**Background**

A hobby brand sells small radio-controlled cars and needs a steering servo: a mini analog RC servo of the 25 g class, made under contract and sold under its own name. The amplifier is in the car's receiver. Owners repair their own cars. The maker is a contract producer of small drives with moulding, metal-cutting, pressing, toolroom and electronics assembly departments, and suppliers of castings, gears, fasteners, motors and bearings.

**Goals**

- At 6 V: 0.33 N·m at stall, 60° in 0.10 s, 5.4 W at stall.
- Hold 1.1 kg at 10 mm on the horn (0.11 N·m) lastingly.
- Steer at least 45° each way, with a mechanical limit beyond that.
- Free play at the horn: 2° at most.
- Worn gears can be changed with a small cross-head screwdriver.

**Constraints**

- 200,000 a year.
- Mass with lead: 28 g at most.
- The body passes a chassis opening of 36.5 × 15.5 mm. At most 22 mm lies below the mounting plane, 38 mm is the overall height, and 54 mm the length over the mounts.
- Below the mounting plane, the lead's exit may stand 5 mm past the end of the opening.
- Mounting: four holes of 4.3 mm on 42 × 7.6 mm.
- Horn: 25-tooth servo spline, 5.8 mm, held by a 2.5 mm tapping screw.
- Receiver: 4.8 to 6 V of either polarity on two wires for the motor; a reference of 5 V and at most 1 mA on two more; a position voltage back on the fifth.
- Lead of 100 mm with a five-pole JST ZH plug, 1.5 mm pitch, 1 A a pole.
- Dry-weather use; no splash protection is asked for.

# The design

Heights are from the underside of the servo.

## What the steering asks of a 15 mm wide box

**1. Work back from the horn.** 60° in 0.10 s is 600°/s, or 100 rpm. Stall torque is 0.33 N·m, which is 33 N on a 10 mm horn. The 5.4 W limit allows 5.4 / 6 = 0.9 A. A brushed motor of 12 × 12 mm gives 2.4 mN·m at that current and about 20,200 rpm under the drag of the gears, so the ratio is 20,200 / 100 = 202. With 0.69 assumed for the efficiency of the train, 2.4 mN·m × 202 × 0.69 = 0.33 N·m. That only just reaches the target, and rests on the assumed 0.69.

**2. Four spur stages, not three.** The stages are 9:57, 13:53, 10:34 and 10:23, which multiply to 202. Three equal stages would need 5.9:1 each. A last wheel of 59 teeth at module 0.5 is 29.5 mm across, and the opening is 15.5 mm wide. Even at module 0.3 it would be 17.7 mm. With four stages the output wheel is 12.7 mm over its teeth.

## Fitting four stages over one motor

**3. Stack the gears on three upright axes.** The motor stands at one end and the output at the other, 15.0 mm apart. The first and third gears share a pin between them, 6.55 mm from the motor and 8.45 mm from the output. The second gear runs on the motor's own axis. It is shaped like a hat over a small tower that covers the motor pinion and carries a short pin. The third gear has its wheel on top, so the wheel overlaps the output gear and passes the output shaft with about 0.16 mm to spare. All four meshes lie between 16.1 and 26.2 mm.

**4. Teeth that grow toward the output.** The last mesh carries 0.33 N·m / 5.89 mm = 56 N tangentially; the first carries under 3 N. Modules therefore rise from 0.2 to 0.5 and faces from 0.8 to 4.4 mm. Estimated root stresses at stall reach 83 MPa on the second gear and 71 MPa on the third. Acetal bears about 65 MPa, so these two are PBT-GF30 and PA6-GF30. The first gear and the output gear stay in acetal. Every mesh then pairs unlike materials.

**5. Small play on hard pins.** Each compound gear has 0.05 mm of play on its pin, just over the scatter of a moulded bore. More would open the centres and add free play at the horn. The long pin is 1.10 mm inside the first gear's small pinion and 1.45 mm inside the third gear.

## Holding the horn steady

**6. Two ball bearings on the output.** A plain acetal shaft in ABS would wear, and its play would show at the horn. A 6 × 10 × 2.5 mm bearing sits under the top boss, and a 4 × 7 × 2 mm one inside the output gear. Their centres are 7.85 mm apart. A 33 N horn pull at mid-spline, 4.65 mm above the upper bearing, loads that bearing with 33 × 12.5 / 7.85 = 53 N, and the tooth force at stall can add 70 × 1.2 / 7.85 = 11 N. Only the outer rings are pressed in. The inner rings slide, so cover and output gear lift off.

**7. A potentiometer for position.** A 10 kΩ track takes 5 V / 10 kΩ = 0.5 mA, half of what the receiver gives. One of 5 kΩ would take the whole 1 mA, and more if it came out low. Magnetic angle sensors generally need several times 1 mA. The potentiometer sits under the output, and its flatted shaft is gripped without play by ribs in the gear. A tab on the output gear meets stops in the cover 90° each way, inside the potentiometer's 220°.

## Case, wires and mounting

**8. Three mouldings stacked, not two halves.** A case split lengthwise would cut the bearing seat and the pin sockets at its seam. Here a middle case has a deck with the gears above and the motor below; a gear cover and a bottom cover close it. Both ends of each pin lie in whole round sockets. Four 1.6 × 22 mm screws run from below through the bottom cover and the middle case and 6 mm into the gear cover. The mounting ears belong to the gear cover, which also holds the upper bearing.

**9. A small board in place of loose wires.** Five wires must reach two motor tags and three potentiometer legs in a thin space. An FR4 board 0.6 mm thick lies against the motor's plastic brush cap and takes all ten joints. Only 0.5 mm is left under it, so tags and legs are clipped to 0.2 mm. The flat lead leaves through a TPE grommet trapped in a notch of the end wall.

## Making 200,000 a year

- Case pieces: ABS, injection moulded, with 0.5° of draft on most upright faces and mostly 1 to 1.5 mm walls.
- Gears: injection moulded. The second and third are fed by ring gates, which leave no weld line; the gates are countersunk away.
- Gear bores and the deck's pin sockets are held to ±0.035 mm, bearing seats to ±0.05 mm, by tuning the core pins.
- Pins: 100Cr6, headed, hardened and ground.
- Grommet: moulded in TPE, with a slide for the lead's passage.
- Label: die-cut PET film.
- Bought: motor, brass pinion, potentiometer, bearings, screws, and the lead with its plug.

## Putting it together

1. Fit the potentiometer from below and clamp it with its flange screw.
2. On the bench, press on the motor pinion and solder lead to board and board to motor, with the grommet already on the lead.
3. Fit and glue the motor, solder the potentiometer's legs and seat the grommet.
4. Slide the greased first gear under the tower, press in both pins and add the second gear.
5. Add the output gear with its lower bearing, then the third gear.
6. Close the gear cover with its bearing, then the bottom cover, and drive the four screws.
7. Test centre, travel and current; apply the label.

For service, the four screws free both covers.

## Check against the brief

The model below still lacks three changes named here: a thermal cut-out at the motor, a looser long pin and reworked teeth. All hold up its release.

- **Stall torque 0.33 N·m:** not shown, as it is only just reached with an assumed 0.69. The efficiency is to be tested; if it is lower, friction must fall, as a higher ratio costs speed.
- **60° in 0.10 s:** not shown. A steady 600°/s has no reserve and rests on an estimated drag; a start from rest takes longer and is to be tested. Question to the buyer: may the 0.10 s count at steady speed? From rest it is missed, and a lower ratio would cost stall torque.
- **5.4 W:** met, 6 V × 0.9 A.
- **Lasting 0.11 N·m:** not shown; it takes about 0.3 A, and motor heating by 0.3² × 6 / 0.9 = 0.6 W is to be tested.
- **Travel:** met, 90° each way to the stops.
- **Free play 2°:** estimated at 1.7° with the long pin pressed in. Its looser foot can have 0.07 mm of play in a socket held to ±0.035 mm, about half of it at the last mesh; 0.035 / 5.89 mm is 0.34°, which makes 2.04°: missed. Foot and socket need closer sizes, or the teeth less backlash. To be tested with that fit.
- **Gear change:** partly missed. The second, third and output gears lift out, but the first stays until the pressed long pin is pulled. That pin's foot must become a fit that fingers can draw from the deck; how tight has to be worked out, as looseness there adds free play and opens the second mesh, which has no contact ratio to spare.
- **Mass 28 g:** met at the specified 25.3 g. Bought parts and lead take 13.1 g of it.
- **Opening:** met, body 35.5 × 15 mm in 36.5 × 15.5 mm. The grommet stands 3.9 mm past the opening's end, where 5 mm is allowed. Tilting the servo in past it is to be tested.
- **Heights and length:** met, with 19.9 of 22 mm below the mounting plane, 34 of 38 mm overall and 48.2 of 54 mm over the ears.
- **Holes, spline, horn screw, plug and lead:** met, with 4.3 mm on 42 × 7.6 mm, 25 teeth on 5.8 mm, a 2 mm pilot for the 2.5 mm screw, and a ZHR-5 on 100 mm, whose 1 A poles carry 0.9 A at stall.
- **4.8 to 6 V:** met; at 4.8 V, speed and torque fall by about a fifth.
- **Reference, 1 mA at most:** met, 5 V / 10 kΩ = 0.5 mA. Only a track below 5 kΩ, half the nominal, would draw too much.
- **Dry use:** met; seams and shaft have no seals.
- **200,000 a year:** the processes suit it; output is to be tested in production.

Risks that stay open:

- There is no clutch or current limit. A full-speed run into a stop can strip teeth, so the receiver should stay near 45° each way. Question to the buyer: will it? If not, a slipping clutch or a yielding stop has to be worked out. A long stall overheats the motor, and protection against that is missed. A resettable thermal cut-out against the motor must break its current before anything can burn, yet let the lasting 0.3 A flow. It adds next to no resistance, so the stall torque stands; its place and trip temperature have to be worked out and tested.
- With the notch effect at the roots, stall stress can reach the plastics' strength. Stall must stay brief, but even then teeth can break: wider faces or stronger plastics have to be worked out and tested.
- With all play open the contact ratio is only about 1.1, and a few servos in a lot may fall just under 1 in the second mesh. That mesh needs taller teeth, with deeper gaps to clear them.

design.py (build123d, millimetres) builds the pieces and their assembly, and ends with product, the parts list, where each made piece names the folder of its shop programs. Its other words: bodies: what moves as one, the first standing still; joins: how the copies of a body hold; joints: a tree, each at 0 in the pose drawn; stops: copies that meet at the end of a range; couples: gears, screws, belts and cables; cables: drawn only; order: each copy with the way it comes from, and how far; show: about six seconds of the product at work; yearly: how many are made in a year; spec: the ratings, loads, sizes and flows of such a product; drives: what moves each axis; tools: tool points with their payload; tolerances: datums, sizes and fits that matter, by piece. Part 1 of 2:

FILE: design.py
"""Five-wire mini RC servo of the 25 g class: three-piece case, four spur stages, two ball bearings, motor and potentiometer.

The lead brings motor and potentiometer out to the model's receiver, whose amplifier closes the loop.
"""
import math

from build123d import *


CASE_L, CASE_W, CASE_H = 35.5, 15.0, 30.0
CORNER_R = 1.0
DRAFT = 0.5
SLOPE = math.tan(math.radians(DRAFT))
WALL, SIDE_WALL, END_WALL = 1.0, 1.5, 1.5  # the thin wall stands beside motor and board
RIB, DEEP_RIB = 0.9, 1.3
BLEND = 0.25
ROOT_R = 0.3  # in inside corners
SEAM_BREAK = 0.1
LEAD_IN, SMALL_LEAD_IN = 0.3, 0.2
PLAY = 0.06  # a side, at lips and pockets
SMALL_GAP, END_FLOAT, RUNNING_GAP = 0.1, 0.15, 0.25  # between fixed pieces, along the shafts, between pieces that pass
CRUSH, CRUSH_ROOM = 0.1, 0.04  # on the diameter: the interference at crush ribs, and the room between them
CRUSH_R, PIN_RIBS, BEARING_RIBS = 0.3, 3, 8
BASE_Z, SEAM_Z = 1.8, 16.7
BASE_INSET = (SEAM_Z - BASE_Z) * SLOPE  # the middle case narrows toward the bottom cover
UPPER_ROOM = (CASE_L - 2 * END_WALL, CASE_W - 2 * SIDE_WALL)
LOWER_ROOM = (CASE_L - 2 * (END_WALL + BASE_INSET), CASE_W - 2 * (WALL + BASE_INSET))

# ---- Gear cover
SHOULDER_Z, LEDGE_Z, CROWN_Z = 25.8, 28.9, 29.4
LEDGE_X0, LEDGE_X1 = -9.2, 9.6
STEP_X, STEP_Z = -9.8, 28.0
CROWN_X0, CROWN_X1, CROWN_W = -13.9, 13.3, 13.2
CROWN_LEAN = 29  # degrees from upright, at both ends
CEILING_Z = 27.9
BOSS_D, BOSS_HOLE_D = 12.0, 6.5
FRAME_X0, FRAME_X1, FRAME_RIM, FRAME_Z, FIELD_Z = -11.2, -2.5, 0.5, 29.8, 29.5
FRAME_X = (FRAME_X0 + FRAME_X1) / 2
DIMPLE_X, DIMPLE_D, DIMPLE_DEPTH, DIMPLE_LEAN = -5.8, 2.4, 0.4, 55
LABEL_L, LABEL_W, LABEL_R = 7.5, 11.9, 0.8
LABEL_T = 0.3  # film and adhesive as one sheet that fills the field
EAR_SPAN, EAR_Z, EAR_T, EAR_R, EAR_BLEND = 48.2, 19.9, 2.0, 0.6, 0.5
MOUNT_X, MOUNT_Y, MOUNT_D, MOUNT_SLOT = 42.0, 7.6, 4.3, 2.6  # mini servo mounting pattern

# ---- Case screws and bottom cover
SCREW_D, SCREW_PITCH, SCREW_L, SCREW_THREAD_L = 1.6, 0.5, 22.0, 8.0
SCREW_HEAD_D, SCREW_HEAD_H = 2.5, 0.7  # the small pan head of servo case screws
SCREW_TIP_ROOM, CROSS_W, CROSS_DEPTH, CROSS_ANGLE = 0.6, 0.3, 0.8, 55
SCREW_X, SCREW_Y = 31.8, 11.3
SCREW_CLEAR_D, SCREW_PILOT_D, POST_D, POST_R = 1.75, 1.25, 3.8, 1.3
SCREW_WAIST_Z = (BASE_Z + SEAM_Z) / 2  # two core pins meet here
RELIEF_D, RELIEF_H = 2.7, SCREW_HEAD_H
FLOOR_T, BASE_LIP_H = 1.1, 0.5
PAD_L = 2.8

# ---- Gear train, 202 : 1, greased. Each row of teeth: module, teeth, profile shift (with the backlash), tip and root diameter
# Roots are full rounds, the weaker plastic of a mesh has the thicker teeth, and the plastic pinions have 1.2 tooth depths of rim.
# At stall the meshes carry 2.9, 12, 38 and 70 N along the line of action. On one tooth, without notch factor, that bends the roots
# (pinion / wheel) with 26 / 42, 40 / 83, 80 / 71 and 63 / 45 MPa: at most 0.7 of what acetal (65), PBT-GF30 (130) and damp
# PA6-GF30 (110) bear. The play opens the centres by about 0.06; then it is under 0.9, and the contact ratios are about 1.1.
PINION_1, WHEEL_1 = (0.2, 9, 0.55, 2.34, 1.44), (0.2, 57, -0.95, 11.56, 10.64)
PINION_2, WHEEL_2 = (0.2, 13, 0.6, 3.2, 2.3), (0.2, 53, -1.0, 10.7, 9.78)
PINION_3, WHEEL_3 = (0.3, 10, 0.03, 3.66, 2.44), (0.3, 34, -0.3, 10.54, 9.32)
PINION_4, WHEEL_4 = (0.5, 10, 0.08, 6.12, 4.0), (0.5, 23, 0.23, 12.7, 10.58)
PRESSURE_ANGLE = 25
OUTPUT_X = 6.1
OUTPUT_CENTRES, MOTOR_CENTRES = 8.45, 6.55
PIN_X = OUTPUT_X - OUTPUT_CENTRES
MOTOR_X = PIN_X - MOTOR_CENTRES
GEAR_1_BORE, GEAR_2_BORE, GEAR_3_BORE, BORE_PLAY = 1.15, 1.0, 1.5, 0.05  # just over the moulded bores' scatter; with the backlash, 1.7 degrees at the output
GEAR_1_FACE, GEAR_2_FACE, GEAR_3_FACE, OUTPUT_FACE, FACE_GAP = 0.8, 1.6, 2.7, 4.4, 0.2
DECK_TOP_Z = 15.9  # the deck is sunk inside its rim
GEAR_1_Z = DECK_TOP_Z + FACE_GAP
GEAR_2_Z = GEAR_1_Z + GEAR_1_FACE + FACE_GAP
GEAR_3_Z = GEAR_2_Z + GEAR_2_FACE + FACE_GAP
GATE_RING, GATE_SINK = 0.25, 0.35  # the width of the ring gates on top of gear 2 and under gear 3, and of the countersinks that cut them away
GATE_TRACK_D, GATE_TRACK_H = 6.0, 0.4  # a groove in the deck, in which the stub of gear 1's pin gate runs free
GEAR_1_H, GEAR_3_H = GEAR_3_Z - GEAR_1_Z, OUTPUT_FACE + FACE_GAP + GEAR_3_FACE
GEAR_2_H = GEAR_3_Z + GEAR_3_H + SMALL_GAP - GEAR_2_Z  # it stands proud of gear 3, whose teeth pass under its boss
HAT_D, HAT_H = 5.8, GEAR_2_H - SMALL_GAP - GEAR_3_FACE - FACE_GAP
GEAR_3_RIM_D, CORING = 7.4, 1.0
PINION_Z, PINION_H, PINION_BORE = 15.3, 1.8, 0.99

# ---- Gear pins. The long one is stepped: thick under the 87 N that gear 3 puts on it at stall, thin inside gear 1's pinion
LONG_PIN_D, LONG_FOOT_D, SHORT_PIN_D = (bore - BORE_PLAY for bore in (GEAR_3_BORE, GEAR_1_BORE, GEAR_2_BORE))
LONG_PIN_Z, SHORT_PIN_Z, SOCKET_TOP_Z = 14.3, 18.0, 28.6
PIN_END_ROOM = 0.3  # in the cover's sockets, for the pins' headed length
PIN_TOP_Z = SOCKET_TOP_Z - PIN_END_ROOM
LONG_PIN_L, SHORT_PIN_L = PIN_TOP_Z - LONG_PIN_Z, PIN_TOP_Z - SHORT_PIN_Z
LONG_FOOT_L, PIN_STEP_L, PIN_CHAMFER = GEAR_3_Z + SMALL_GAP - LONG_PIN_Z, 0.3, 0.1
PIN_PRESS, SOCKET_PLAY = 0.012, 0.01  # the feet are pressed into the deck; the cover is a push fit on the tops
LONG_BOSS_D, SHORT_BOSS_D, THRUST_D = 3.6, 3.0, 2.6
LONG_BOSS_Z, SHORT_BOSS_Z = GEAR_3_Z + GEAR_3_H - CORING + END_FLOAT, GEAR_2_Z + GEAR_2_H + END_FLOAT  # the cover's bosses keep the gears down
BORE_BAND, SEAT_BAND = 0.035, 0.05  # each way: the core pins of the pins' bores and the bearing seats are tuned to the size as drawn

# ---- Output gear and its bearings. The outer rings are pressed in; the inner rings slide, so the cover and the gear lift off.
OUTPUT_Z, OUTPUT_ROOM_D = GEAR_3_Z, 13.2
SHOULDER_D, SHOULDER_ANGLE = 6.8, 130  # on the tab's side only, where gear 3 never comes
SPLINE_D, SPLINE_ROOT_D, SPLINE_TEETH = 5.8, 5.3, 25  # 25-tooth servo spline
SPLINE_GAP, SPLINE_FLANK = 0.12, 36  # width of a gap's floor, and the lean of its flanks
SPLINE_Z, TOP_Z, SPLINE_ROUND = 30.8, 34.0, 0.9
HORN_HOLE_D, HORN_HOLE_DEPTH = 2.0, 8.0  # pilot for the horn's 2.5 tapping screw
TAB_W, TAB_R, TAB_H, STOP_L = 2.4, 6.2, 2.8, 2.2
STOP_Z = OUTPUT_Z + OUTPUT_FACE + END_FLOAT + SMALL_GAP
TRAVEL = 90  # degrees each way, from the centre to a stop
UPPER_BEARING, UPPER_BEARING_Z = (6.0, 10.0, 2.5), 26.5  # MR106
LOWER_BEARING = (4.0, 7.0, 2.0)  # MR74
RING_T, RING_RELIEF, RING_PRESS, RING_PLAY = 0.6, 0.15, 0.04, 0.02

# ---- Middle case and what it holds
DECK_T, DECK_LIP_H, DECK_RIB_H = 1.5, 0.8, 2.4
DECK_Z = DECK_TOP_Z - DECK_T
LIP_GAP_X, LIP_GAP_L = -4.8, 13.0
TOWER_D, TOWER_NECK_D, TOWER_FLAT = 4.7, 3.3, 0.6
TOWER_SHOULDER_Z, TOWER_NECK_Z, TOWER_TOP_Z = 17.5, 18.4, 20.1
CHAMBER_D, CHAMBER_TOP_Z = 2.9, 17.3
SPIGOT_FOOT_D, SPIGOT_BORE = 4.9, 2.35
GEAR_1_SLIDE = 0.6  # gear 1 slides under the tower before its pin goes in
SOCKET_BLOCK_W, SOCKET_BLOCK_Z, SOCKET_CORNER = 3.6, 13.4, 0.45
MOTOR_D, MOTOR_L, MOTOR_Z, MOTOR_EDGE_R = 12.0, 12.0, 14.2, 0.8
MOTOR_SHAFT_D, SHAFT_PLAY, MOTOR_BOSS_D, MOTOR_BOSS_H, MOTOR_REAR_H = 1.0, 0.02, 4.0, 1.0, 0.5
MOTOR_TAG_Y, TAG_W, TAG_T, TAG_H = 3.8, 0.8, 0.3, 0.8  # tags and legs as clipped under the board
CAN_T, END_CAP_T, MAGNET_T, MAGNET_L, AIR_GAP = 0.5, 1.5, 1.3, 7.5, 0.2
ARMATURE_L, ARMATURE_SLOT, COMMUTATOR_D, COMMUTATOR_L = 7.0, 0.8, 2.4, 2.2
CRADLE_BACK, CRADLE_FRONT, CRADLE_Z = 3.0, 4.6, 4.5
POT_D, POT_H, POT_SEAT_H = 10.0, 4.0, 3.0
POT_Z = DECK_Z - POT_H
POT_KEY_W, POT_KEY_R, POT_KEY_H, POT_LEG_R, POT_LEG_PITCH, POT_LEG_W = 6.0, 6.3, 2.5, 5.6, 2.0, 1.4
POT_SHAFT_D, POT_FLATS, POT_FLAT_Z, POT_TOP_Z = 2.0, 1.2, 20.7, 24.3
POT_SCREW_X, POT_SCREW_L, POT_WASHER_D, POT_WASHER_T = OUTPUT_X + 6.6, 4.0, 5.0, 0.4
POT_BOSS_Z = POT_Z + END_FLOAT  # short, so that the screw's flange clamps the potentiometer

# ---- Terminal board: it lies on the motor's plastic brush cap and on the shoulders of the potentiometer's legs, with all its joints underneath
BOARD_X0, BOARD_L, BOARD_W, BOARD_T, BOARD_R = -10.8, 20.4, 10.4, 0.6, 0.6
BOARD_Z = MOTOR_Z - MOTOR_L - BOARD_T
BOARD_FORK_W, BOARD_RIBS_X = 4.4, (-4.0, 4.0)
TAG_HOLE_D, POT_HOLE_X = 1.0, OUTPUT_X - POT_LEG_R
LEAD_HOLE_X, LEAD_HOLE_D, LEAD_HOLE_PITCH = 7.5, 0.6, 1.5

# ---- Grommet, lead and plug
LEAD_Z, LEAD_D = 3.1, 0.8
LEAD_COLOURS = ["black", "red", "white", "yellow", "yellow"]
WIRES = len(LEAD_COLOURS)
FLANGE_W, FLANGE_H, FLANGE_T, GROMMET_R = 7.0, 4.0, 1.1, 0.6
NOSE_L, NOSE_W, NOSE_H, NOSE_TIP_W, NOSE_TIP_H = 3.4, 5.5, 3.0, 5.0, 2.4
NECK_W, NECK_H = 4.8, 2 * (LEAD_Z - BASE_Z)
INNER_FLANGE_W, INNER_FLANGE_H, INNER_FLANGE_T = 6.0, 3.6, 0.8
NECK_SQUEEZE, LEAD_SQUEEZE = 0.2, 0.2  # the neck is larger than its notch, the passage smaller than the lead
GROMMET_X = CASE_L / 2 - BASE_INSET
PLUG_L, PLUG_W, PLUG_H, PLUG_PITCH = 5.0, 8.0, 2.2, 1.5  # JST ZH housing, five poles
PLUG_FLANGE, PLUG_KEYS, PLUG_ENTRY = (0.7, 9.0, 2.7), (3.0, 8.6, 0.8), (2.0, 1.1, 1.3)  # length, width, height
PLUG_WINDOW_X, PLUG_WINDOW, PLUG_SLIT = 3.9, (0.9, 0.9, 0.5), (2.2, 0.15, 0.5)  # round the lances that keep the contacts in
PLUG_SOCKET_D, PLUG_SOCKET_L, PLUG_SOCKET_Z = 0.6, 2.5, -0.3
LEAD_RUN = [(1.5, 8, 165), (22, -5, -160)]
LEAD_TAIL, LEAD_FAN, LEAD_BEND_R = 32.0, 7.0, 2.5

BELOW = (Align.CENTER, Align.CENTER, Align.MAX)
ABOVE = (Align.CENTER, Align.CENTER, Align.MIN)


def level(z):
    return Plane.XY.offset(z)


def drafted_prism(outline, z0, z1, mode=Mode.ADD, angle=DRAFT):
    """Extrudes an outline from z0 to z1, with draft: it narrows toward z1."""
    for face in outline.faces():
        with BuildPart() as prism:
            extrude(level(min(z0, z1)) * face, abs(z1 - z0), dir=(0, 0, 1))
            sides = [f for f in prism.faces() if abs(f.normal_at().Z) < 0.5]
            draft(sides, level(z0), angle if z1 > z0 else -angle)
        add(prism.part, mode=mode)


def drafted_round(d, x, z0, z1, mode=Mode.ADD, angle=DRAFT):
    """A boss or bore on the centre plane, d across at z0, that narrows toward z1."""
    height = abs(z1 - z0)
    with Locations(Location((x, 0, z0), (0 if z1 > z0 else 180, 0, 0))):
        Cone(d / 2, d / 2 - height * math.tan(math.radians(angle)), height, align=ABOVE, mode=mode)


def lead_in(d, x, z, way, size=LEAD_IN):
    """Chamfers the mouth of a bore that runs from z upward (way 1) or downward (way -1)."""
    with Locations(Location((x, 0, z), (0 if way > 0 else 180, 0, 0))):
        Cone(d / 2 + size, d / 2 - size, 2 * size, align=ABOVE, mode=Mode.SUBTRACT)


def screw_places():
    return GridLocations(SCREW_X, SCREW_Y, 2, 2)


def case_outline(inset=0.0):
    with BuildSketch() as outline:
        RectangleRounded(CASE_L - 2 * inset, CASE_W - 2 * inset, CORNER_R - inset)
    return outline.sketch


def room_outline(length, width, inset=0.0):
    """A room of the case with a screw post filling each corner, drawn in all round by inset."""
    with BuildSketch() as outline:
        Rectangle(length - 2 * inset, width - 2 * inset)
        with GridLocations(SCREW_X + POST_D, SCREW_Y + POST_D, 2, 2):
            RectangleRounded(2 * (POST_D + inset), 2 * (POST_D + inset), POST_R + inset, mode=Mode.SUBTRACT)
        fillet([v for v in outline.vertices() if max(abs(v.X) - length / 2, abs(v.Y) - width / 2) > -inset - 0.001], ROOT_R)
    return outline.sketch


def ribbed_bore(d, ribs, room=CRUSH_ROOM):
    """The section of a moulded seat that grips a steel part, d across, by crush ribs; a negative room is a light press between them."""
    with BuildSketch() as section:
        Circle((d + room) / 2)
        with PolarLocations((d - CRUSH) / 2 + CRUSH_R, ribs):
            Circle(CRUSH_R, mode=Mode.SUBTRACT)
    return section.sketch


def tip_radius(row):
    return row[3] / 2


def gear_outline(row, tooth_at):
    """An involute spur gear with full-round roots, one tooth pointing to the angle tooth_at."""
    module, teeth, shift, tip_d, root_d = row
    alpha, step = math.radians(PRESSURE_ANGLE), 2 * math.pi / teeth
    tip_r, root_r, base_r = tip_d / 2, root_d / 2, module * teeth / 2 * math.cos(alpha)

    def polar(r, angle):
        return Vector(r * math.cos(angle), r * math.sin(angle))

    def half_tooth(r):
        roll = math.acos(base_r / r)
        return (math.pi / 2 + 2 * shift * math.tan(alpha)) / teeth + math.tan(alpha) - alpha - math.tan(roll) + roll

    def floor(r):
        """The radius down to which the round reaches that is tangent to both flanks of a gap at r."""
        gap = step / 2 - half_tooth(r)
        lean = gap + math.acos(base_r / r)
        return r * (math.cos(gap) - math.sin(gap) * (1 - math.sin(lean)) / math.cos(lean))

    start_r = max(base_r, root_r)
    while floor(start_r) < root_r:
        start_r += module / 1000
    radii = [start_r + (tip_r - start_r) * (k / 4) ** 1.5 for k in range(5)]
    edges = []
    for k in range(teeth):
        middle = math.radians(tooth_at) + k * step
        rising, falling = ([polar(r, middle + side * half_tooth(r)) for r in radii] for side in (-1, 1))
        edges += [Edge.make_spline(rising), Edge.make_line(rising[-1], falling[-1]), Edge.make_spline(falling[::-1]),
                  Edge.make_three_point_arc(falling[0], polar(root_r, middle + step / 2), polar(start_r, middle + step - half_tooth(start_r)))]
    return Face(Wire(edges))


def wheel_outline(row, toward):
    """The large gear of a mesh, a gap facing its pinion."""
    return gear_outline(row, toward + 180 / row[1])


def cover_profile(drop=0.0):
    """The side view of the cover's lower body: sloping shoulders, the step and the ledge, lowered by drop."""
    end = CASE_L / 2
    with BuildSketch(Plane.XZ) as profile:
        Polygon((-end, SEAM_Z), (end, SEAM_Z), (end, SHOULDER_Z - drop), (LEDGE_X1, LEDGE_Z - drop), (LEDGE_X0 + drop, LEDGE_Z - drop),
                (STEP_X + drop, STEP_Z - drop), (-end, SHOULDER_Z - drop), align=None)
    return profile.sketch


def crown_body(inset, top_z):
    """The raised middle of the cover, with its steep ends."""
    foot_z = SHOULDER_Z - 2 * WALL
    with BuildPart() as crown:
        for z in (foot_z, top_z):
            spread = (CROWN_Z - z) * math.tan(math.radians(CROWN_LEAN))
            with BuildSketch(level(z)):
                with Locations(((CROWN_X0 + CROWN_X1) / 2, 0)):
                    Rectangle(CROWN_X1 - CROWN_X0 + 2 * (spread - inset), CROWN_W + 2 * ((CROWN_Z - z) * 2 * SLOPE - inset))
        loft(ruled=True)
    return crown.part


def cover_skin():
    """The outside of the gear cover as one solid."""
    with BuildPart() as body:
        drafted_prism(case_outline(), SEAM_Z, CROWN_Z)
        extrude(cover_profile(), CASE_W, both=True, mode=Mode.INTERSECT)
        fillet([e for e in body.edges() if e.bounding_box().min.Z > EAR_Z], BLEND)
    with BuildPart() as crown:
        add(crown_body(0, CROWN_Z))
        fillet([e for e in crown.edges() if e.bounding_box().max.Z > LEDGE_Z], BLEND)
        split(bisect_by=level(SHOULDER_Z))
    with BuildPart() as skin:
        add(body.part)
        add(crown.part)
        # Under the ears the end walls draw from the other mould half
        with Locations((0, 0, EAR_Z)), GridLocations(CASE_L, 0, 2, 1):
            Box(2 * CORNER_R, 2 * CASE_W, EAR_Z, align=BELOW, mode=Mode.SUBTRACT)
        drafted_prism(case_outline(PLAY), EAR_Z, SEAM_Z)
        # Ears, each with two open mounting holes
        with BuildSketch(mode=Mode.PRIVATE) as ears:
            RectangleRounded(EAR_SPAN, CASE_W - 2 * (EAR_Z - SEAM_Z) * SLOPE, EAR_R)
            with GridLocations(MOUNT_X, MOUNT_Y, 2, 2):
                Circle(MOUNT_D / 2, mode=Mode.SUBTRACT)
            with GridLocations(EAR_SPAN, MOUNT_Y, 2, 2):
                Rectangle(EAR_SPAN - MOUNT_X, MOUNT_SLOT, mode=Mode.SUBTRACT)
            fillet([v for v in ears.vertices() if abs(v.X) > MOUNT_X / 2 and abs(v.Y) < (MOUNT_Y + MOUNT_D) / 2], EAR_R / 2)
        drafted_prism(ears.sketch, EAR_Z, EAR_Z + EAR_T)
        fillet([e for e in skin.edges().filter_by(Axis.Y) if abs(e.center().Z - EAR_Z - EAR_T) < 0.001 and e.length > CASE_W / 2], EAR_BLEND)
        # Round boss over the upper bearing
        with BuildSketch(level(CROWN_Z)):
            with Locations((OUTPUT_X, 0)):
                Circle(BOSS_D / 2)
        extrude(amount=CASE_H - CROWN_Z)
        fillet(skin.edges().group_by(Axis.Z)[-1], 2 * BLEND)
        # Label frame, and the dimple in its field
        with BuildSketch(mode=Mode.PRIVATE) as frame:
            with Locations((FRAME_X, 0)):
                Rectangle(FRAME_X1 - FRAME_X0, CROWN_W)
        drafted_prism(frame.sketch, LEDGE_Z + BLEND / 2, FRAME_Z)
        with BuildSketch(level(FIELD_Z)):
            with Locations((FRAME_X, 0)):
                RectangleRounded(FRAME_X1 - FRAME_X0 - 2 * FRAME_RIM, CROWN_W - 2 * FRAME_RIM, BLEND)
        extrude(amount=WALL, mode=Mode.SUBTRACT)
        drafted_round(DIMPLE_D, DIMPLE_X, FIELD_Z, FIELD_Z - DIMPLE_DEPTH, Mode.SUBTRACT, DIMPLE_LEAN)
    return skin.part


def make_gear_cover():
    bore, outside, width = UPPER_BEARING
    seat_top = UPPER_BEARING_Z + width
    pins = ((PIN_X, LONG_PIN_D, LONG_BOSS_D, LONG_BOSS_Z), (MOTOR_X, SHORT_PIN_D, SHORT_BOSS_D, SHORT_BOSS_Z))
    with BuildPart() as headroom:
        extrude(cover_profile(SIDE_WALL + SMALL_GAP), CASE_W, both=True)
        add(crown_body(SIDE_WALL + 2 * SMALL_GAP, CEILING_Z))
    with BuildPart() as room:
        drafted_prism(room_outline(*UPPER_ROOM), SEAM_Z, CEILING_Z)
        add(headroom.part, mode=Mode.INTERSECT)
        drafted_round(OUTPUT_ROOM_D, OUTPUT_X, SEAM_Z, UPPER_BEARING_Z)  # clears the output gear's teeth and tab
        # Bearing housing tied to both walls, and a ribbed boss for each pin
        with BuildSketch(level(UPPER_BEARING_Z)):
            with Locations((OUTPUT_X, 0)):
                Circle(outside / 2 + DEEP_RIB)
                Rectangle(2 * (TAB_W / 2 + STOP_L), CASE_W)
                Rectangle(OUTPUT_X - MOTOR_X, DEEP_RIB, align=(Align.MAX, Align.CENTER))
            with Locations((PIN_X, 0)):
                Rectangle(DEEP_RIB, CASE_W)
        extrude(amount=CROWN_Z - UPPER_BEARING_Z, mode=Mode.SUBTRACT)
        for x, _, boss_d, boss_z in pins:
            drafted_round(boss_d, x, CROWN_Z, boss_z, Mode.SUBTRACT)
        # Two stops for the tab of the output gear
        with BuildSketch(level(STOP_Z)):
            with Locations((OUTPUT_X - TAB_W / 2 - STOP_L / 2, 0)):
                Rectangle(STOP_L, CASE_W)
                Rectangle(STOP_L, outside + 2 * SMALL_GAP, mode=Mode.SUBTRACT)
        extrude(amount=UPPER_BEARING_Z - STOP_Z, mode=Mode.SUBTRACT)
    with BuildPart() as cover:
        add(cover_skin())
        add(room.part, mode=Mode.SUBTRACT)
        # Seat of the upper bearing, relieved over its inner ring
        extrude(Pos(OUTPUT_X, 0, UPPER_BEARING_Z) * ribbed_bore(outside, BEARING_RIBS, -RING_PRESS), width, mode=Mode.SUBTRACT)
        with Locations((OUTPUT_X, 0, UPPER_BEARING_Z)):
            Cylinder(bore / 2 + RING_T + RUNNING_GAP, width + SMALL_GAP, align=ABOVE, mode=Mode.SUBTRACT)
        lead_in(outside - CRUSH, OUTPUT_X, UPPER_BEARING_Z, 1, SMALL_LEAD_IN)
        with Locations((OUTPUT_X, 0, seat_top)):
            Cylinder(BOSS_HOLE_D / 2, CASE_H - seat_top, align=ABOVE, mode=Mode.SUBTRACT)
        # Pin sockets
        for x, pin_d, _, boss_z in pins:
            with Locations((x, 0, boss_z)):
                Cylinder((pin_d + SOCKET_PLAY) / 2, SOCKET_TOP_Z - boss_z, align=ABOVE, mode=Mode.SUBTRACT)
            lead_in(pin_d + SOCKET_PLAY, x, boss_z, 1, SMALL_LEAD_IN)
        # Pilot holes of the case screws
        with screw_places():
            drafted_round(SCREW_PILOT_D + PLAY, 0, SEAM_Z, SHOULDER_Z - DEEP_RIB, Mode.SUBTRACT)
            lead_in(SCREW_PILOT_D + PLAY, 0, SEAM_Z, 1)
    return cover.part


def make_middle_case():
    bore, _, width = LOWER_BEARING
    journal_d = bore - RING_PLAY
    pocket_r = MOTOR_D / 2 + PLAY + (MOTOR_Z - CRADLE_Z) * SLOPE
    inner_w = CASE_W - 2 * (SIDE_WALL + BASE_INSET)
    pockets = room_outline(*LOWER_ROOM, SMALL_GAP)
    lip_outside, lip_inside = room_outline(*UPPER_ROOM, PLAY), room_outline(*UPPER_ROOM, PLAY + RIB)
    gear_1_r, gear_2_r = tip_radius(WHEEL_1) + RUNNING_GAP, tip_radius(WHEEL_2) + RUNNING_GAP
    with BuildPart() as tower:  # covers the motor pinion, is open toward gear 1 and carries the short pin
        with BuildSketch(Plane.XZ):
            Polygon((0, DECK_TOP_Z), (TOWER_D / 2 + (TOWER_SHOULDER_Z - DECK_TOP_Z) * SLOPE, DECK_TOP_Z), (TOWER_D / 2, TOWER_SHOULDER_Z),
                    (TOWER_NECK_D / 2, TOWER_NECK_Z), (0, TOWER_NECK_Z), align=None)
        revolve(axis=Axis.Z)
        drafted_round(TOWER_NECK_D, 0, TOWER_NECK_Z, TOWER_TOP_Z - FACE_GAP)
        split(bisect_by=Plane.YZ.offset(TOWER_FLAT), keep=Keep.BOTTOM)
        drafted_round(THRUST_D, 0, CHAMBER_TOP_Z, TOWER_TOP_Z)
    with BuildPart() as spigot:  # the lower bearing slides on it down to the foot, which is flat toward gear 1
        with Locations((0, 0, OUTPUT_Z)):
            Cylinder(journal_d / 2, width, align=ABOVE)
        chamfer(spigot.edges().group_by(Axis.Z)[-1], SMALL_LEAD_IN)
        drafted_round(SPIGOT_FOOT_D, 0, DECK_TOP_Z, OUTPUT_Z)
        split(bisect_by=Plane((-bore / 2 - SHAFT_PLAY, 0, OUTPUT_Z), z_dir=(1, 0, -SLOPE)))
    with BuildPart() as corner:  # fills the motor pocket's corner under the long pin's socket
        with BuildSketch(Plane.XZ):
            with Locations((MOTOR_D / 2 + PLAY - SOCKET_CORNER, MOTOR_Z)):
                Polygon((0, 0), (2 * SOCKET_CORNER, -2 * SOCKET_CORNER), (2 * SOCKET_CORNER, 0), align=None)
        revolve(axis=Axis.Z)
        Box(MOTOR_D, SOCKET_BLOCK_W, SEAM_Z, align=(Align.MIN, Align.CENTER, Align.MIN), mode=Mode.INTERSECT)
    with BuildPart() as case:
        drafted_prism(case_outline(), SEAM_Z, BASE_Z)
        chamfer(case.edges().group_by(Axis.Z)[-1] + case.edges().group_by(Axis.Z)[0], SEAM_BREAK)
        # Room for the board and the wires
        drafted_prism(room_outline(*LOWER_ROOM), BASE_Z, CRADLE_Z, Mode.SUBTRACT)
        # Main pocket
        with BuildSketch(mode=Mode.PRIVATE) as main_pocket:
            add(pockets)
            Rectangle(CASE_L, inner_w, mode=Mode.INTERSECT)
            with Locations((MOTOR_X + CRADLE_FRONT, 0)):
                Rectangle(CASE_L, CASE_W, align=(Align.MAX, Align.CENTER), mode=Mode.SUBTRACT)
            with Locations((MOTOR_X, 0)):
                Circle(pocket_r + WALL, mode=Mode.SUBTRACT)
        drafted_prism(main_pocket.sketch, CRADLE_Z, DECK_Z, Mode.SUBTRACT)
        # Motor pocket: a cradle and one rib guide the can
        with BuildSketch(mode=Mode.PRIVATE) as motor_pocket:
            add(pockets)
            with Locations((MOTOR_X - CRADLE_BACK, 0)):
                Rectangle(CASE_L, CASE_W, align=(Align.MIN, Align.CENTER), mode=Mode.SUBTRACT)
            Rectangle(CASE_L, DEEP_RIB, mode=Mode.SUBTRACT)
            with Locations((MOTOR_X, 0)):
                Circle(pocket_r)
        drafted_prism(motor_pocket.sketch, CRADLE_Z, MOTOR_Z, Mode.SUBTRACT)
        # A block from the cradle to the potentiometer's seat closes the long pin's socket under the deck
        with Locations((PIN_X, 0, SOCKET_BLOCK_Z)):
            Box(OUTPUT_X - PIN_X, SOCKET_BLOCK_W, DECK_Z - SOCKET_BLOCK_Z, align=(Align.MIN, Align.CENTER, Align.MIN))
        with Locations((MOTOR_X, 0, 0)):
            add(corner.part)
        # Keyed seat of the potentiometer, and the boss of its screw
        with BuildSketch(level(DECK_Z)):
            with Locations((OUTPUT_X, 0)):
                Circle(POT_D / 2 + 2 * PLAY + WALL)
                Rectangle(POT_KEY_W + WALL, inner_w + WALL)
        extrude(amount=-POT_SEAT_H)
        drafted_round(POST_D, POT_SCREW_X, DECK_Z, POT_BOSS_Z)
        drafted_round(POT_D + 2 * PLAY + 2 * POT_H * SLOPE, OUTPUT_X, POT_Z, DECK_Z, Mode.SUBTRACT)
        with Locations((OUTPUT_X, 0, POT_Z)):
            Box(POT_KEY_R, POT_KEY_W + 2 * PLAY, POT_KEY_H + SMALL_GAP, align=(Align.MAX, Align.CENTER, Align.MIN), mode=Mode.SUBTRACT)
        with Locations((POT_SCREW_X, 0, POT_Z)):
            Cylinder(SCREW_PILOT_D / 2, POT_SCREW_L + SCREW_TIP_ROOM, align=ABOVE, mode=Mode.SUBTRACT)
        lead_in(SCREW_PILOT_D, POT_SCREW_X, POT_BOSS_Z, 1, SMALL_LEAD_IN)
        # The cover's locating lip, open beside gears 1 and 2, and the sunk deck inside it
        with BuildSketch(level(SEAM_Z)):
            add(lip_outside)
            with Locations((LIP_GAP_X, 0)):
                Rectangle(LIP_GAP_L, CASE_W, mode=Mode.SUBTRACT)
        extrude(amount=DECK_LIP_H)
        lip_edge = level(SEAM_Z + DECK_LIP_H) * lip_outside.wire()
        chamfer([e for e in case.edges().group_by(Axis.Z)[-1] if lip_edge.distance_to(e @ 0.5) < 0.001], SMALL_LEAD_IN)
        with BuildSketch(level(DECK_TOP_Z)):
            add(lip_inside)
            with Locations((PIN_X + GEAR_1_SLIDE / 2, 0)):
                SlotCenterToCenter(GEAR_1_SLIDE, 2 * gear_1_r)
            with Locations((MOTOR_X, 0)):
                Circle(gear_2_r)
        extrude(amount=DECK_RIB_H, mode=Mode.SUBTRACT)
        # Three ribs brace the spigot against the last mesh and the horn
        with BuildSketch(level(DECK_TOP_Z)):
            with Locations((OUTPUT_X, 0)):
                Rectangle(DEEP_RIB, inner_w - WALL)
                Rectangle(CASE_L / 2 - OUTPUT_X - END_WALL - RIB / 2, DEEP_RIB, align=(Align.MIN, Align.CENTER))
        extrude(amount=DECK_RIB_H)
        with Locations((MOTOR_X, 0, 0)):
            add(tower.part)
        with Locations((OUTPUT_X, 0, 0)):
            add(spigot.part)
        # Gear 1's thrust boss, in the groove that clears its gate
        drafted_round(GATE_TRACK_D, PIN_X, DECK_TOP_Z, DECK_TOP_Z - GATE_TRACK_H, Mode.SUBTRACT)
        drafted_round(SHORT_BOSS_D, PIN_X, DECK_TOP_Z - GATE_TRACK_H, GEAR_1_Z)
        # The pinion's chamber, and the seat that centres the motor by its boss
        drafted_round(CHAMBER_D, MOTOR_X, MOTOR_Z, CHAMBER_TOP_Z, Mode.SUBTRACT)
        extrude(Pos(MOTOR_X, 0, MOTOR_Z) * ribbed_bore(MOTOR_BOSS_D, BEARING_RIBS), MOTOR_BOSS_H + SMALL_GAP, mode=Mode.SUBTRACT)
        lead_in(MOTOR_BOSS_D - CRUSH, MOTOR_X, MOTOR_Z, 1)
        drafted_round(SPIGOT_BORE, OUTPUT_X, DECK_Z, OUTPUT_Z + width, Mode.SUBTRACT)
        lead_in(SPIGOT_BORE, OUTPUT_X, DECK_Z, 1)
        # Pin sockets: a light press all round bears the tooth forces, and ribs still grip if the hole comes out large
        for x, d, floor, mouth in ((PIN_X, LONG_FOOT_D, LONG_PIN_Z, GEAR_1_Z), (MOTOR_X, SHORT_PIN_D, SHORT_PIN_Z, TOWER_TOP_Z)):
            with BuildPart(mode=Mode.PRIVATE) as socket:
                extrude(ribbed_bore(d, PIN_RIBS, -PIN_PRESS), mouth - floor)
                Cone(d / 2 - PIN_CHAMFER, d / 2 - PIN_CHAMFER + mouth - floor, mouth - floor, align=ABOVE, mode=Mode.INTERSECT)
            with Locations((x, 0, floor)):
                add(socket.part, mode=Mode.SUBTRACT)
            lead_in(d - CRUSH, x, mouth, -1, SMALL_LEAD_IN)
        # Screw holes and the grommet's notch
        with screw_places():
            drafted_round(SCREW_CLEAR_D + (SEAM_Z - BASE_Z) * SLOPE, 0, BASE_Z, SCREW_WAIST_Z, Mode.SUBTRACT)
            drafted_round(SCREW_CLEAR_D + (SEAM_Z - BASE_Z) * SLOPE, 0, SEAM_Z, SCREW_WAIST_Z, Mode.SUBTRACT)
        with Locations((GROMMET_X, 0, LEAD_Z)):
            Box(4 * WALL, NECK_W, NECK_H, mode=Mode.SUBTRACT)
        with Locations((GROMMET_X - END_WALL, 0, BASE_Z)):
            Box(INNER_FLANGE_T + SMALL_GAP, INNER_FLANGE_W + 2 * SMALL_GAP, LEAD_Z + INNER_FLANGE_H / 2 + SMALL_GAP - BASE_Z,
                align=(Align.MAX, Align.CENTER, Align.MIN), mode=Mode.SUBTRACT)
    return case.part


def make_bottom_cover():
    lip_outside, lip_inside = room_outline(*LOWER_ROOM, PLAY), room_outline(*LOWER_ROOM, PLAY + RIB)
    with BuildPart() as cover:
        drafted_prism(case_outline(BASE_INSET), BASE_Z, 0, angle=2 * DRAFT)
        fillet(cover.edges().group_by(Axis.Z)[0], BLEND)
        # Corner reliefs for the screw heads
        with BuildSketch():
            with GridLocations(SCREW_X + RELIEF_D, SCREW_Y + RELIEF_D, 2, 2):
                RectangleRounded(2 * RELIEF_D, 2 * RELIEF_D, RELIEF_D / 2)
        extrude(amount=RELIEF_H, mode=Mode.SUBTRACT)
        # Locating lip round a shallow tray, open at the grommet and beside the motor
        extrude(level(BASE_Z) * lip_outside, BASE_LIP_H)
        chamfer(cover.edges().group_by(Axis.Z)[-1], LEAD_IN)
        extrude(level(FLOOR_T) * lip_inside, BASE_Z, mode=Mode.SUBTRACT)
        with Locations((GROMMET_X - END_WALL, 0, FLOOR_T)):
            Box(3 * WALL, INNER_FLANGE_W + 2 * SMALL_GAP, BASE_Z, align=(Align.MAX, Align.CENTER, Align.MIN), mode=Mode.SUBTRACT)
        with Locations((MOTOR_X, 0, BASE_Z)):
            Box(2 * CRADLE_BACK, CASE_W, BASE_LIP_H, align=ABOVE, mode=Mode.SUBTRACT)
        # Two ribs back the board and keep its joints off the floor, and a pad backs the motor
        with BuildSketch(level(FLOOR_T)):
            with Locations(*[(x, 0) for x in BOARD_RIBS_X]):
                SlotOverall(BOARD_W - WALL, WALL, rotation=90)
        extrude(amount=BOARD_Z - SMALL_GAP - FLOOR_T)
        with BuildSketch(level(FLOOR_T)):
            with Locations((MOTOR_X - MOTOR_TAG_Y, 0)):
                SlotOverall(PAD_L, WALL + SMALL_GAP, rotation=90)
        extrude(amount=MOTOR_Z - MOTOR_L - END_FLOAT - FLOOR_T)
        with screw_places():
            Cylinder(SCREW_CLEAR_D / 2, BASE_Z, align=ABOVE, mode=Mode.SUBTRACT)
    return cover.part


def circles_at(builder, z, most_d=CASE_W):
    """The full circles at a height, up to a diameter."""
    return [e for e in builder.edges().filter_by(GeomType.CIRCLE) if e.is_closed and abs(e.arc_center.Z - z) < 0.001 and e.radius <= most_d / 2]


def pin_bore(d, z0, z1):
    """The running bore of a compound gear, with a lead-in at its foot."""
    Cylinder(d / 2, z1, align=ABOVE, mode=Mode.SUBTRACT)
    lead_in(d, 0, z0, 1, SMALL_GAP)


def make_motor_pinion():
    with BuildPart() as pinion:
        extrude(gear_outline(PINION_1, 0), PINION_H)
        Cylinder(PINION_BORE / 2, PINION_H, align=ABOVE, mode=Mode.SUBTRACT)
    return pinion.part


def make_first_gear():
    with BuildPart() as gear:
        extrude(wheel_outline(WHEEL_1, 180), GEAR_1_FACE)
        extrude(level(GEAR_1_FACE) * gear_outline(PINION_2, 180), GEAR_1_H - GEAR_1_FACE)
        pin_bore(GEAR_1_BORE, 0, GEAR_1_H)
        lead_in(GEAR_1_BORE, 0, GEAR_1_H, -1, SMALL_GAP)
    return gear.part


def make_second_gear():  # shaped like a hat, over the tower
    mouth_r, neck_r, seat = TOWER_D / 2 + RUNNING_GAP, TOWER_NECK_D / 2 + RUNNING_GAP, TOWER_TOP_Z - GEAR_2_Z
    shoulder, neck = TOWER_SHOULDER_Z + SMALL_GAP - GEAR_2_Z, TOWER_NECK_Z + SMALL_GAP - GEAR_2_Z
    with BuildPart() as gear:
        extrude(wheel_outline(WHEEL_2, 0), GEAR_2_FACE)
        drafted_round(HAT_D, 0, 0, HAT_H)
        extrude(level(HAT_H) * gear_outline(PINION_3, 0), GEAR_2_H - HAT_H)
        with BuildSketch(Plane.XZ):
            Polygon((0, 0), (mouth_r, 0), (mouth_r, shoulder), (neck_r, neck), (neck_r - (seat - neck) * SLOPE, seat), (0, seat), align=None)
        revolve(axis=Axis.Z, mode=Mode.SUBTRACT)
        fillet(circles_at(gear, seat) + circles_at(gear, GEAR_2_FACE, HAT_D), SMALL_GAP)
        pin_bore(GEAR_2_BORE, seat, GEAR_2_H)
        lead_in(GEAR_2_BORE, 0, GEAR_2_H, -1, GATE_SINK)
    return gear.part


def make_third_gear():  # its wheel lies on top, overlaps the output gear and is cored out for the cover's boss
    with BuildPart() as gear:
        extrude(gear_outline(PINION_4, 0), GEAR_3_H - GEAR_3_FACE)
        extrude(level(GEAR_3_H - GEAR_3_FACE) * wheel_outline(WHEEL_3, 180), GEAR_3_FACE)
        with Locations((0, 0, GEAR_3_H)):
            Cylinder(GEAR_3_RIM_D / 2, CORING, align=BELOW, mode=Mode.SUBTRACT)
        fillet(circles_at(gear, GEAR_3_H - CORING), ROOT_R)
        Cylinder(GEAR_3_BORE / 2, GEAR_3_H, align=ABOVE, mode=Mode.SUBTRACT)
        lead_in(GEAR_3_BORE, 0, 0, 1, GATE_SINK)
    return gear.part


def make_output_gear():
    seat_z, spline_z, top = UPPER_BEARING_Z - OUTPUT_Z, SPLINE_Z - OUTPUT_Z, TOP_Z - OUTPUT_Z
    journal_d, journal_l = UPPER_BEARING[0] - RING_PLAY, UPPER_BEARING[2]
    _, pocket_d, pocket_h = LOWER_BEARING
    reach = SPLINE_D - SPLINE_ROOT_D
    mouth = SPLINE_GAP / 2 + reach * math.tan(math.radians(SPLINE_FLANK))
    with BuildPart() as spline:
        with Locations((0, 0, spline_z)):
            Cylinder(SPLINE_D / 2, top - spline_z, align=ABOVE)
        fillet(spline.edges().group_by(Axis.Z)[-1], SPLINE_ROUND)
        with BuildSketch(level(spline_z)):
            with PolarLocations(SPLINE_ROOT_D / 2, SPLINE_TEETH):
                Polygon((0, -SPLINE_GAP / 2), (reach, -mouth), (reach, mouth), (0, SPLINE_GAP / 2), align=None)
        extrude(amount=top - spline_z, mode=Mode.SUBTRACT)
    with BuildPart() as gear:
        # Wheel, stop tab and shoulder. The shoulder ends short of the upper bearing: the shaft's end float
        extrude(wheel_outline(WHEEL_4, 180), OUTPUT_FACE)
        with BuildSketch(level(OUTPUT_FACE)):
            Circle(TAB_R)
            Rectangle(2 * TAB_R, TAB_W, align=(Align.MIN, Align.CENTER), mode=Mode.INTERSECT)
        extrude(amount=TAB_H)
        with Locations(Location((0, 0, OUTPUT_FACE), -SHOULDER_ANGLE / 2)):
            Cylinder(SHOULDER_D / 2, seat_z - END_FLOAT - OUTPUT_FACE, SHOULDER_ANGLE, align=None)
        # Shaft: drafted below and above the plain journal, on which the upper bearing slides
        drafted_round(journal_d, 0, seat_z, OUTPUT_FACE, angle=-DRAFT)
        with Locations((0, 0, seat_z)):
            Cylinder(journal_d / 2, journal_l, align=ABOVE)
        drafted_round(journal_d, 0, seat_z + journal_l, spline_z)
        add(spline.part)
        drafted_round(HORN_HOLE_D, 0, top, top - HORN_HOLE_DEPTH, Mode.SUBTRACT)
        lead_in(HORN_HOLE_D, 0, top, -1, SMALL_GAP)
        # Pocket of the lower bearing, and the slot whose ribs grip the potentiometer's flats without play
        extrude(ribbed_bore(pocket_d, BEARING_RIBS, -RING_PRESS), pocket_h, mode=Mode.SUBTRACT)
        Cylinder(pocket_d / 2 - RING_T, pocket_h + RING_RELIEF, align=ABOVE, mode=Mode.SUBTRACT)
        lead_in(pocket_d - CRUSH, 0, 0, 1)
        with BuildSketch():
            Circle(POT_SHAFT_D / 2 + PLAY)
            Rectangle(2 * POT_SHAFT_D, POT_FLATS + CRUSH_ROOM, mode=Mode.INTERSECT)
            with GridLocations(POT_SHAFT_D / 2, POT_FLATS - CRUSH + 2 * CRUSH_R, 2, 2):
                Circle(CRUSH_R, mode=Mode.SUBTRACT)
        extrude(amount=POT_TOP_Z + END_FLOAT + SMALL_GAP - OUTPUT_Z, mode=Mode.SUBTRACT)
        lead_in(POT_FLATS + SMALL_LEAD_IN, 0, pocket_h + RING_RELIEF, 1)
    return gear.part


def make_long_pin():
    foot_r, top_r = LONG_FOOT_D / 2, LONG_PIN_D / 2
    with BuildPart() as pin:
        with BuildSketch(Plane.XZ):
            Polygon((0, 0), (foot_r, 0), (foot_r, LONG_FOOT_L), (top_r, LONG_FOOT_L + PIN_STEP_L), (top_r, LONG_PIN_L), (0, LONG_PIN_L), align=None)
        revolve(axis=Axis.Z)
        chamfer(circles_at(pin, 0), PIN_CHAMFER)
        chamfer(circles_at(pin, LONG_PIN_L), SMALL_LEAD_IN)
    return pin.part


def make_short_pin():
    with BuildPart() as pin:
        Cylinder(SHORT_PIN_D / 2, SHORT_PIN_L, align=ABOVE)
        chamfer(pin.edges().filter_by(GeomType.CIRCLE), PIN_CHAMFER)
    return pin.part


def inner_ring(bore, outside, width):
    with BuildPart() as ring:
        Cylinder(bore / 2 + RING_T, width, align=ABOVE)
        Cylinder(bore / 2, width, align=ABOVE, mode=Mode.SUBTRACT)
        chamfer(ring.edges().filter_by(GeomType.CIRCLE).group_by(SortBy.RADIUS)[0], SMALL_GAP)
    return ring.part

def outer_ring(bore, outside, width):
    """The outer ring with the balls and cage, which lie below its faces."""
    with BuildPart() as ring:
        Cylinder(outside / 2, width, align=ABOVE)
        chamfer(ring.edges().filter_by(GeomType.CIRCLE), SMALL_GAP)
        with Locations((0, 0, 0), (0, 0, width)):
            Cylinder(outside / 2 - RING_T, 2 * RING_RELIEF, mode=Mode.SUBTRACT)
        Cylinder(bore / 2 + RING_T + PLAY, width, align=ABOVE, mode=Mode.SUBTRACT)
    return ring.part


def make_upper_inner_ring():
    return inner_ring(*UPPER_BEARING)


def make_upper_outer_ring():
    return outer_ring(*UPPER_BEARING)


def make_lower_inner_ring():
    return inner_ring(*LOWER_BEARING)


def make_lower_outer_ring():
    return outer_ring(*LOWER_BEARING)


def make_motor_can():  # the front face is z = 0
    with BuildPart() as can:
        Cylinder(MOTOR_D / 2, MOTOR_L, align=BELOW)
        fillet(can.edges().filter_by(GeomType.CIRCLE), MOTOR_EDGE_R)
        Cylinder(MOTOR_BOSS_D / 2, MOTOR_BOSS_H, align=ABOVE)
        chamfer(can.edges().group_by(Axis.Z)[-1], LEAD_IN)
        with Locations((0, 0, -MOTOR_L)):
            Cylinder(MOTOR_BOSS_D / 2, MOTOR_REAR_H, align=BELOW)
            with GridLocations(0, 2 * MOTOR_TAG_Y, 1, 2):
                Box(TAG_T, TAG_W, TAG_H, align=BELOW)
            Cylinder((MOTOR_SHAFT_D + SHAFT_PLAY) / 2, MOTOR_L + MOTOR_BOSS_H, align=ABOVE, mode=Mode.SUBTRACT)
        # Room of the armature, between the front wall and the brush cap, lined by the ring magnet
        with Locations((0, 0, -CAN_T)):
            Cylinder(MOTOR_D / 2 - CAN_T - MAGNET_T, MAGNET_L, align=BELOW, mode=Mode.SUBTRACT)
        with Locations((0, 0, -CAN_T - MAGNET_L)):
            Cylinder(MOTOR_D / 2 - CAN_T, MOTOR_L - CAN_T - MAGNET_L - END_CAP_T, align=BELOW, mode=Mode.SUBTRACT)
    return can.part


def make_motor_rotor():
    with BuildPart() as rotor:
        with Locations((0, 0, SMALL_GAP - MOTOR_L)):
            Cylinder(MOTOR_SHAFT_D / 2, MOTOR_L - SMALL_GAP + PINION_Z + PINION_H - MOTOR_Z, align=ABOVE)
        chamfer(rotor.edges().filter_by(GeomType.CIRCLE), SMALL_GAP)
        # Wound three-pole armature and its commutator
        armature_r = MOTOR_D / 2 - CAN_T - MAGNET_T - AIR_GAP
        with BuildSketch(level(-CAN_T - 2 * AIR_GAP)):
            Circle(armature_r)
            with PolarLocations(armature_r, 3):
                Rectangle(armature_r, ARMATURE_SLOT, mode=Mode.SUBTRACT)
        extrude(amount=-ARMATURE_L)
        with Locations((0, 0, -CAN_T - 2 * AIR_GAP - ARMATURE_L)):
            Cylinder(COMMUTATOR_D / 2, COMMUTATOR_L, align=BELOW)
    return rotor.part


def make_potentiometer():  # its back is z = 0; three long legs reach the board
    leg_l = POT_Z - BOARD_Z - BOARD_T
    with BuildPart() as body:
        Cylinder(POT_D / 2, POT_H, align=ABOVE)
        chamfer(body.edges().group_by(Axis.Z)[-1], LEAD_IN)
        Box(POT_KEY_R, POT_KEY_W, POT_KEY_H, align=(Align.MAX, Align.CENTER, Align.MIN))
        with Locations((-POT_LEG_R, 0, 0)), GridLocations(0, POT_LEG_PITCH, 1, 3):
            Box(TAG_T, POT_LEG_W, leg_l, align=BELOW)
            Box(TAG_T, TAG_W, leg_l + TAG_H, align=BELOW)
        with Locations((0, 0, WALL)):
            Cylinder((POT_SHAFT_D + SHAFT_PLAY) / 2, POT_H, align=ABOVE, mode=Mode.SUBTRACT)
    return body.part


def make_potentiometer_shaft():
    with BuildPart() as shaft:
        with Locations((0, 0, WALL + PLAY)):
            Cylinder(POT_SHAFT_D / 2, POT_TOP_Z - POT_Z - WALL - PLAY, align=ABOVE)
        with Locations((0, 0, POT_FLAT_Z - POT_Z)), GridLocations(0, POT_FLATS + POT_SHAFT_D, 1, 2):
            Box(POT_SHAFT_D, POT_SHAFT_D, POT_TOP_Z, align=ABOVE, mode=Mode.SUBTRACT)
        chamfer(shaft.edges().group_by(Axis.Z)[-1], LEAD_IN)
    return shaft.part


def tapping_screw(length, washer_t=0.0):
    """A pan-head screw for plastics with a PH00 cross recess. The head bears on z = 0."""
    top = washer_t + SCREW_HEAD_H
    with BuildPart() as screw:
        Cylinder(SCREW_HEAD_D / 2, top, align=ABOVE)
        fillet(screw.edges().group_by(Axis.Z)[-1], SCREW_HEAD_H / 2)
        if washer_t:
            Cylinder(POT_WASHER_D / 2, washer_t, align=ABOVE)
        Cylinder(SCREW_D / 2, length, align=BELOW)
        chamfer(screw.edges().group_by(Axis.Z)[0], BLEND)
        for plane in (Plane.XZ, Plane.YZ):
            with BuildSketch(plane):
                with Locations((0, top)):
                    Trapezoid(SCREW_D, CROSS_DEPTH, CROSS_ANGLE, align=(Align.CENTER, Align.MIN), rotation=180)
            extrude(amount=CROSS_W / 2, both=True, mode=Mode.SUBTRACT)
    return screw.part


def make_case_screw():
    return tapping_screw(SCREW_L)


def make_potentiometer_screw():
    return tapping_screw(POT_SCREW_L, POT_WASHER_T)


def board_outline():
    """A fork at one end passes the motor's rear boss."""
    with BuildSketch() as outline:
        with Locations((BOARD_X0, 0)):
            Rectangle(BOARD_L, BOARD_W, align=(Align.MIN, Align.CENTER))
            SlotCenterToCenter(2 * (MOTOR_X - BOARD_X0), BOARD_FORK_W, mode=Mode.SUBTRACT)
        fillet([v for v in outline.vertices() if abs(v.X - MOTOR_X) > 0.001], BOARD_R)
    return outline.sketch


def make_terminal_board():
    outline = board_outline()
    with BuildPart() as board:
        extrude(outline, BOARD_T)
        for x, pitch, count, d in ((MOTOR_X, 2 * MOTOR_TAG_Y, 2, TAG_HOLE_D), (POT_HOLE_X, POT_LEG_PITCH, 3, TAG_HOLE_D),
                                   (LEAD_HOLE_X, LEAD_HOLE_PITCH, WIRES, LEAD_HOLE_D)):
            with Locations((x, 0, 0)), GridLocations(0, pitch, 1, count):
                Cylinder(d / 2, BOARD_T, align=ABOVE, mode=Mode.SUBTRACT)
    return board.part


def lead_passage():
    with BuildSketch() as section:
        SlotOverall(WIRES * LEAD_D - LEAD_SQUEEZE, LEAD_D - LEAD_SQUEEZE)
    return section.sketch


def make_grommet():
    """Along x from the outer face of the end wall; it grips the flat lead."""
    with BuildPart() as grommet:
        with BuildSketch(Plane.YZ):
            RectangleRounded(FLANGE_W, FLANGE_H, GROMMET_R)
        extrude(amount=FLANGE_T)
        fillet(grommet.edges().group_by(Axis.X)[-1], BLEND)
        for x, w, h in ((FLANGE_T, NOSE_W, NOSE_H), (FLANGE_T + NOSE_L, NOSE_TIP_W, NOSE_TIP_H)):
            with BuildSketch(Plane.YZ.offset(x)):
                RectangleRounded(w, h, GROMMET_R)
        loft(ruled=True)
        # Neck in the wall's notch, and inner flange
        with BuildSketch(Plane.YZ):
            RectangleRounded(NECK_W + NECK_SQUEEZE, NECK_H + NECK_SQUEEZE, BLEND)
        extrude(amount=-END_WALL)
        with BuildSketch(Plane.YZ.offset(-END_WALL)):
            RectangleRounded(INNER_FLANGE_W, INNER_FLANGE_H, GROMMET_R)
        extrude(amount=-INNER_FLANGE_T)
        extrude(Plane.YZ * lead_passage(), 2 * NOSE_L, both=True, mode=Mode.SUBTRACT)
    return grommet.part


def make_label():
    with BuildPart() as label:
        with BuildSketch():
            RectangleRounded(LABEL_L, LABEL_W, LABEL_R)
        extrude(amount=LABEL_T)
    return label.part


def make_plug():
    """The wires enter at x = 0, through the flange; a rib on each side keys it."""
    forward, backward = (Align.MIN, Align.CENTER, Align.CENTER), (Align.MAX, Align.CENTER, Align.MAX)
    with BuildPart() as plug:
        Box(PLUG_L, PLUG_W, PLUG_H, align=forward)
        Box(*PLUG_FLANGE, align=forward)
        with Locations((0, 0, (PLUG_KEYS[2] - PLUG_H) / 2)):
            Box(*PLUG_KEYS, align=forward)
        with GridLocations(0, PLUG_PITCH, 1, WIRES):
            Box(*PLUG_ENTRY, align=forward, mode=Mode.SUBTRACT)
            with Locations(Location((PLUG_L, 0, PLUG_SOCKET_Z), (0, 90, 0))):
                Cylinder(PLUG_SOCKET_D / 2, PLUG_SOCKET_L, align=BELOW, mode=Mode.SUBTRACT)
            with Locations((PLUG_WINDOW_X, 0, PLUG_H / 2)):
                Box(*PLUG_WINDOW, align=BELOW, mode=Mode.SUBTRACT)
                with GridLocations(0, PLUG_WINDOW[1] - PLUG_SLIT[1], 1, 2):
                    Box(*PLUG_SLIT, align=backward, mode=Mode.SUBTRACT)
    return plug.part


def lead_stations():
    """Places along the middle of the lead, from the grommet's tip to the plug: x runs along the lead, y across its wires."""
    place = Location((GROMMET_X + FLANGE_T + NOSE_L, 0, LEAD_Z))
    stations = [place]
    for straight, radius, angle in LEAD_RUN:
        stations.append(place := place * Pos(straight, 0))
        for _ in range(3):
            stations.append(place := place * Pos(0, radius) * Rot(0, 0, angle / 3) * Pos(0, -radius))
    stations += [place * Pos(LEAD_TAIL, 0), place * Pos(LEAD_TAIL + LEAD_FAN, 0, PLUG_FLANGE[1] / 2 - LEAD_Z)]
    return [station * Rot(min(max(30 * (k - 1), 0), 90), 0, 0) for k, station in enumerate(stations)]


def lead_wire(number):
    """One wire of the flat lead: up from its hole in the board, through the grommet, round both bends and into the plug."""
    side, top = number - (WIRES - 1) / 2, BOARD_Z + BOARD_T
    *run, plug = lead_stations()
    through = [["case", [LEAD_HOLE_X, side * LEAD_HOLE_PITCH, top], [0, 0, 1]],
               ["case", [LEAD_HOLE_X + LEAD_BEND_R, side * LEAD_HOLE_PITCH, top + LEAD_BEND_R], [1, 0, 0]],
               ["case", [GROMMET_X - END_WALL - INNER_FLANGE_T, side * LEAD_D, LEAD_Z], [1, 0, 0]]]
    places = [p * Pos(0, side * LEAD_D) for p in run] + [plug * Pos(x, side * PLUG_PITCH) for x in (0, PLUG_ENTRY[0])]
    through += [["case", list(p.position), list(p.x_axis.direction)] for p in places]
    return {"d": LEAD_D, "finish": f"{LEAD_COLOURS[number]} plastic", "through": through}


if __name__ == "__main__":
    case_screw = make_case_screw()
    assembly = Compound(children=[
        Location() * make_middle_case(),  # Middle case-1
        Location() * make_gear_cover(),  # Gear cover-1
        Location() * make_bottom_cover(),  # Bottom cover-1
        *[place * Location((0, 0, RELIEF_H), (180, 0, 0)) * case_screw for place in screw_places()],  # Case screw
        Location((FRAME_X, 0, FIELD_Z)) * make_label(),  # Label-1
        Location((MOTOR_X, 0, MOTOR_Z)) * make_motor_can(),  # Motor can-1
        Location((MOTOR_X, 0, MOTOR_Z)) * make_motor_rotor(),  # Motor rotor-1
        Location((MOTOR_X, 0, PINION_Z)) * make_motor_pinion(),  # Motor pinion-1
        Location((PIN_X, 0, LONG_PIN_Z)) * make_long_pin(),  # Long pin-1
        Location((MOTOR_X, 0, SHORT_PIN_Z)) * make_short_pin(),  # Short pin-1
        Location((PIN_X, 0, GEAR_1_Z)) * make_first_gear(),  # First gear-1
        Location((MOTOR_X, 0, GEAR_2_Z)) * make_second_gear(),  # Second gear-1
        Location((PIN_X, 0, GEAR_3_Z)) * make_third_gear(),  # Third gear-1
        Location((OUTPUT_X, 0, OUTPUT_Z)) * make_output_gear(),  # Output gear-1
        Location((OUTPUT_X, 0, OUTPUT_Z)) * make_lower_inner_ring(),  # Lower inner ring-1
        Location((OUTPUT_X, 0, OUTPUT_Z)) * make_lower_outer_ring(),  # Lower outer ring-1
        Location((OUTPUT_X, 0, UPPER_BEARING_Z)) * make_upper_inner_ring(),  # Upper inner ring-1
        Location((OUTPUT_X, 0, UPPER_BEARING_Z)) * make_upper_outer_ring(),  # Upper outer ring-1
        Location((OUTPUT_X, 0, POT_Z)) * make_potentiometer(),  # Potentiometer-1
        Location((OUTPUT_X, 0, POT_Z)) * make_potentiometer_shaft(),  # Potentiometer shaft-1
        Location((POT_SCREW_X, 0, POT_Z), (180, 0, 0)) * make_potentiometer_screw(),  # Potentiometer screw-1
        Location((0, 0, BOARD_Z)) * make_terminal_board(),  # Terminal board-1
        Location((GROMMET_X, 0, LEAD_Z)) * make_grommet(),  # Grommet-1
        lead_stations()[-1] * make_plug(),  # Plug-1
    ])

MOTOR = "brushed DC motor 12 x 12, shaft 1, 6 V, 20500 rpm, stall 2.4 mN m at 0.9 A"
POTENTIOMETER = "servo potentiometer 10 mm, 10k linear, 220 degrees, flatted shaft 2, long board legs"
MR106, MR74 = "ball bearing MR106 6 x 10 x 2.5", "ball bearing MR74 4 x 7 x 2"
UP, DOWN = [0, 0, 1], [0, 0, -1]
CASE_SCREWS = [f"Case screw-{n}" for n in (1, 2, 3, 4)]
BORE_FIT, SEAT_FIT = [-BORE_BAND, BORE_BAND], [-SEAT_BAND, SEAT_BAND]

product = {
    "name": "Five-wire mini RC servo, 25 g",
    "yearly": 200000,
    "pieces": {
        "Middle case": {"folder": "middle_case", "material": "ABS", "finish": "#33393f plastic"},
        "Gear cover": {"folder": "gear_cover", "material": "ABS", "finish": "#33393f plastic"},
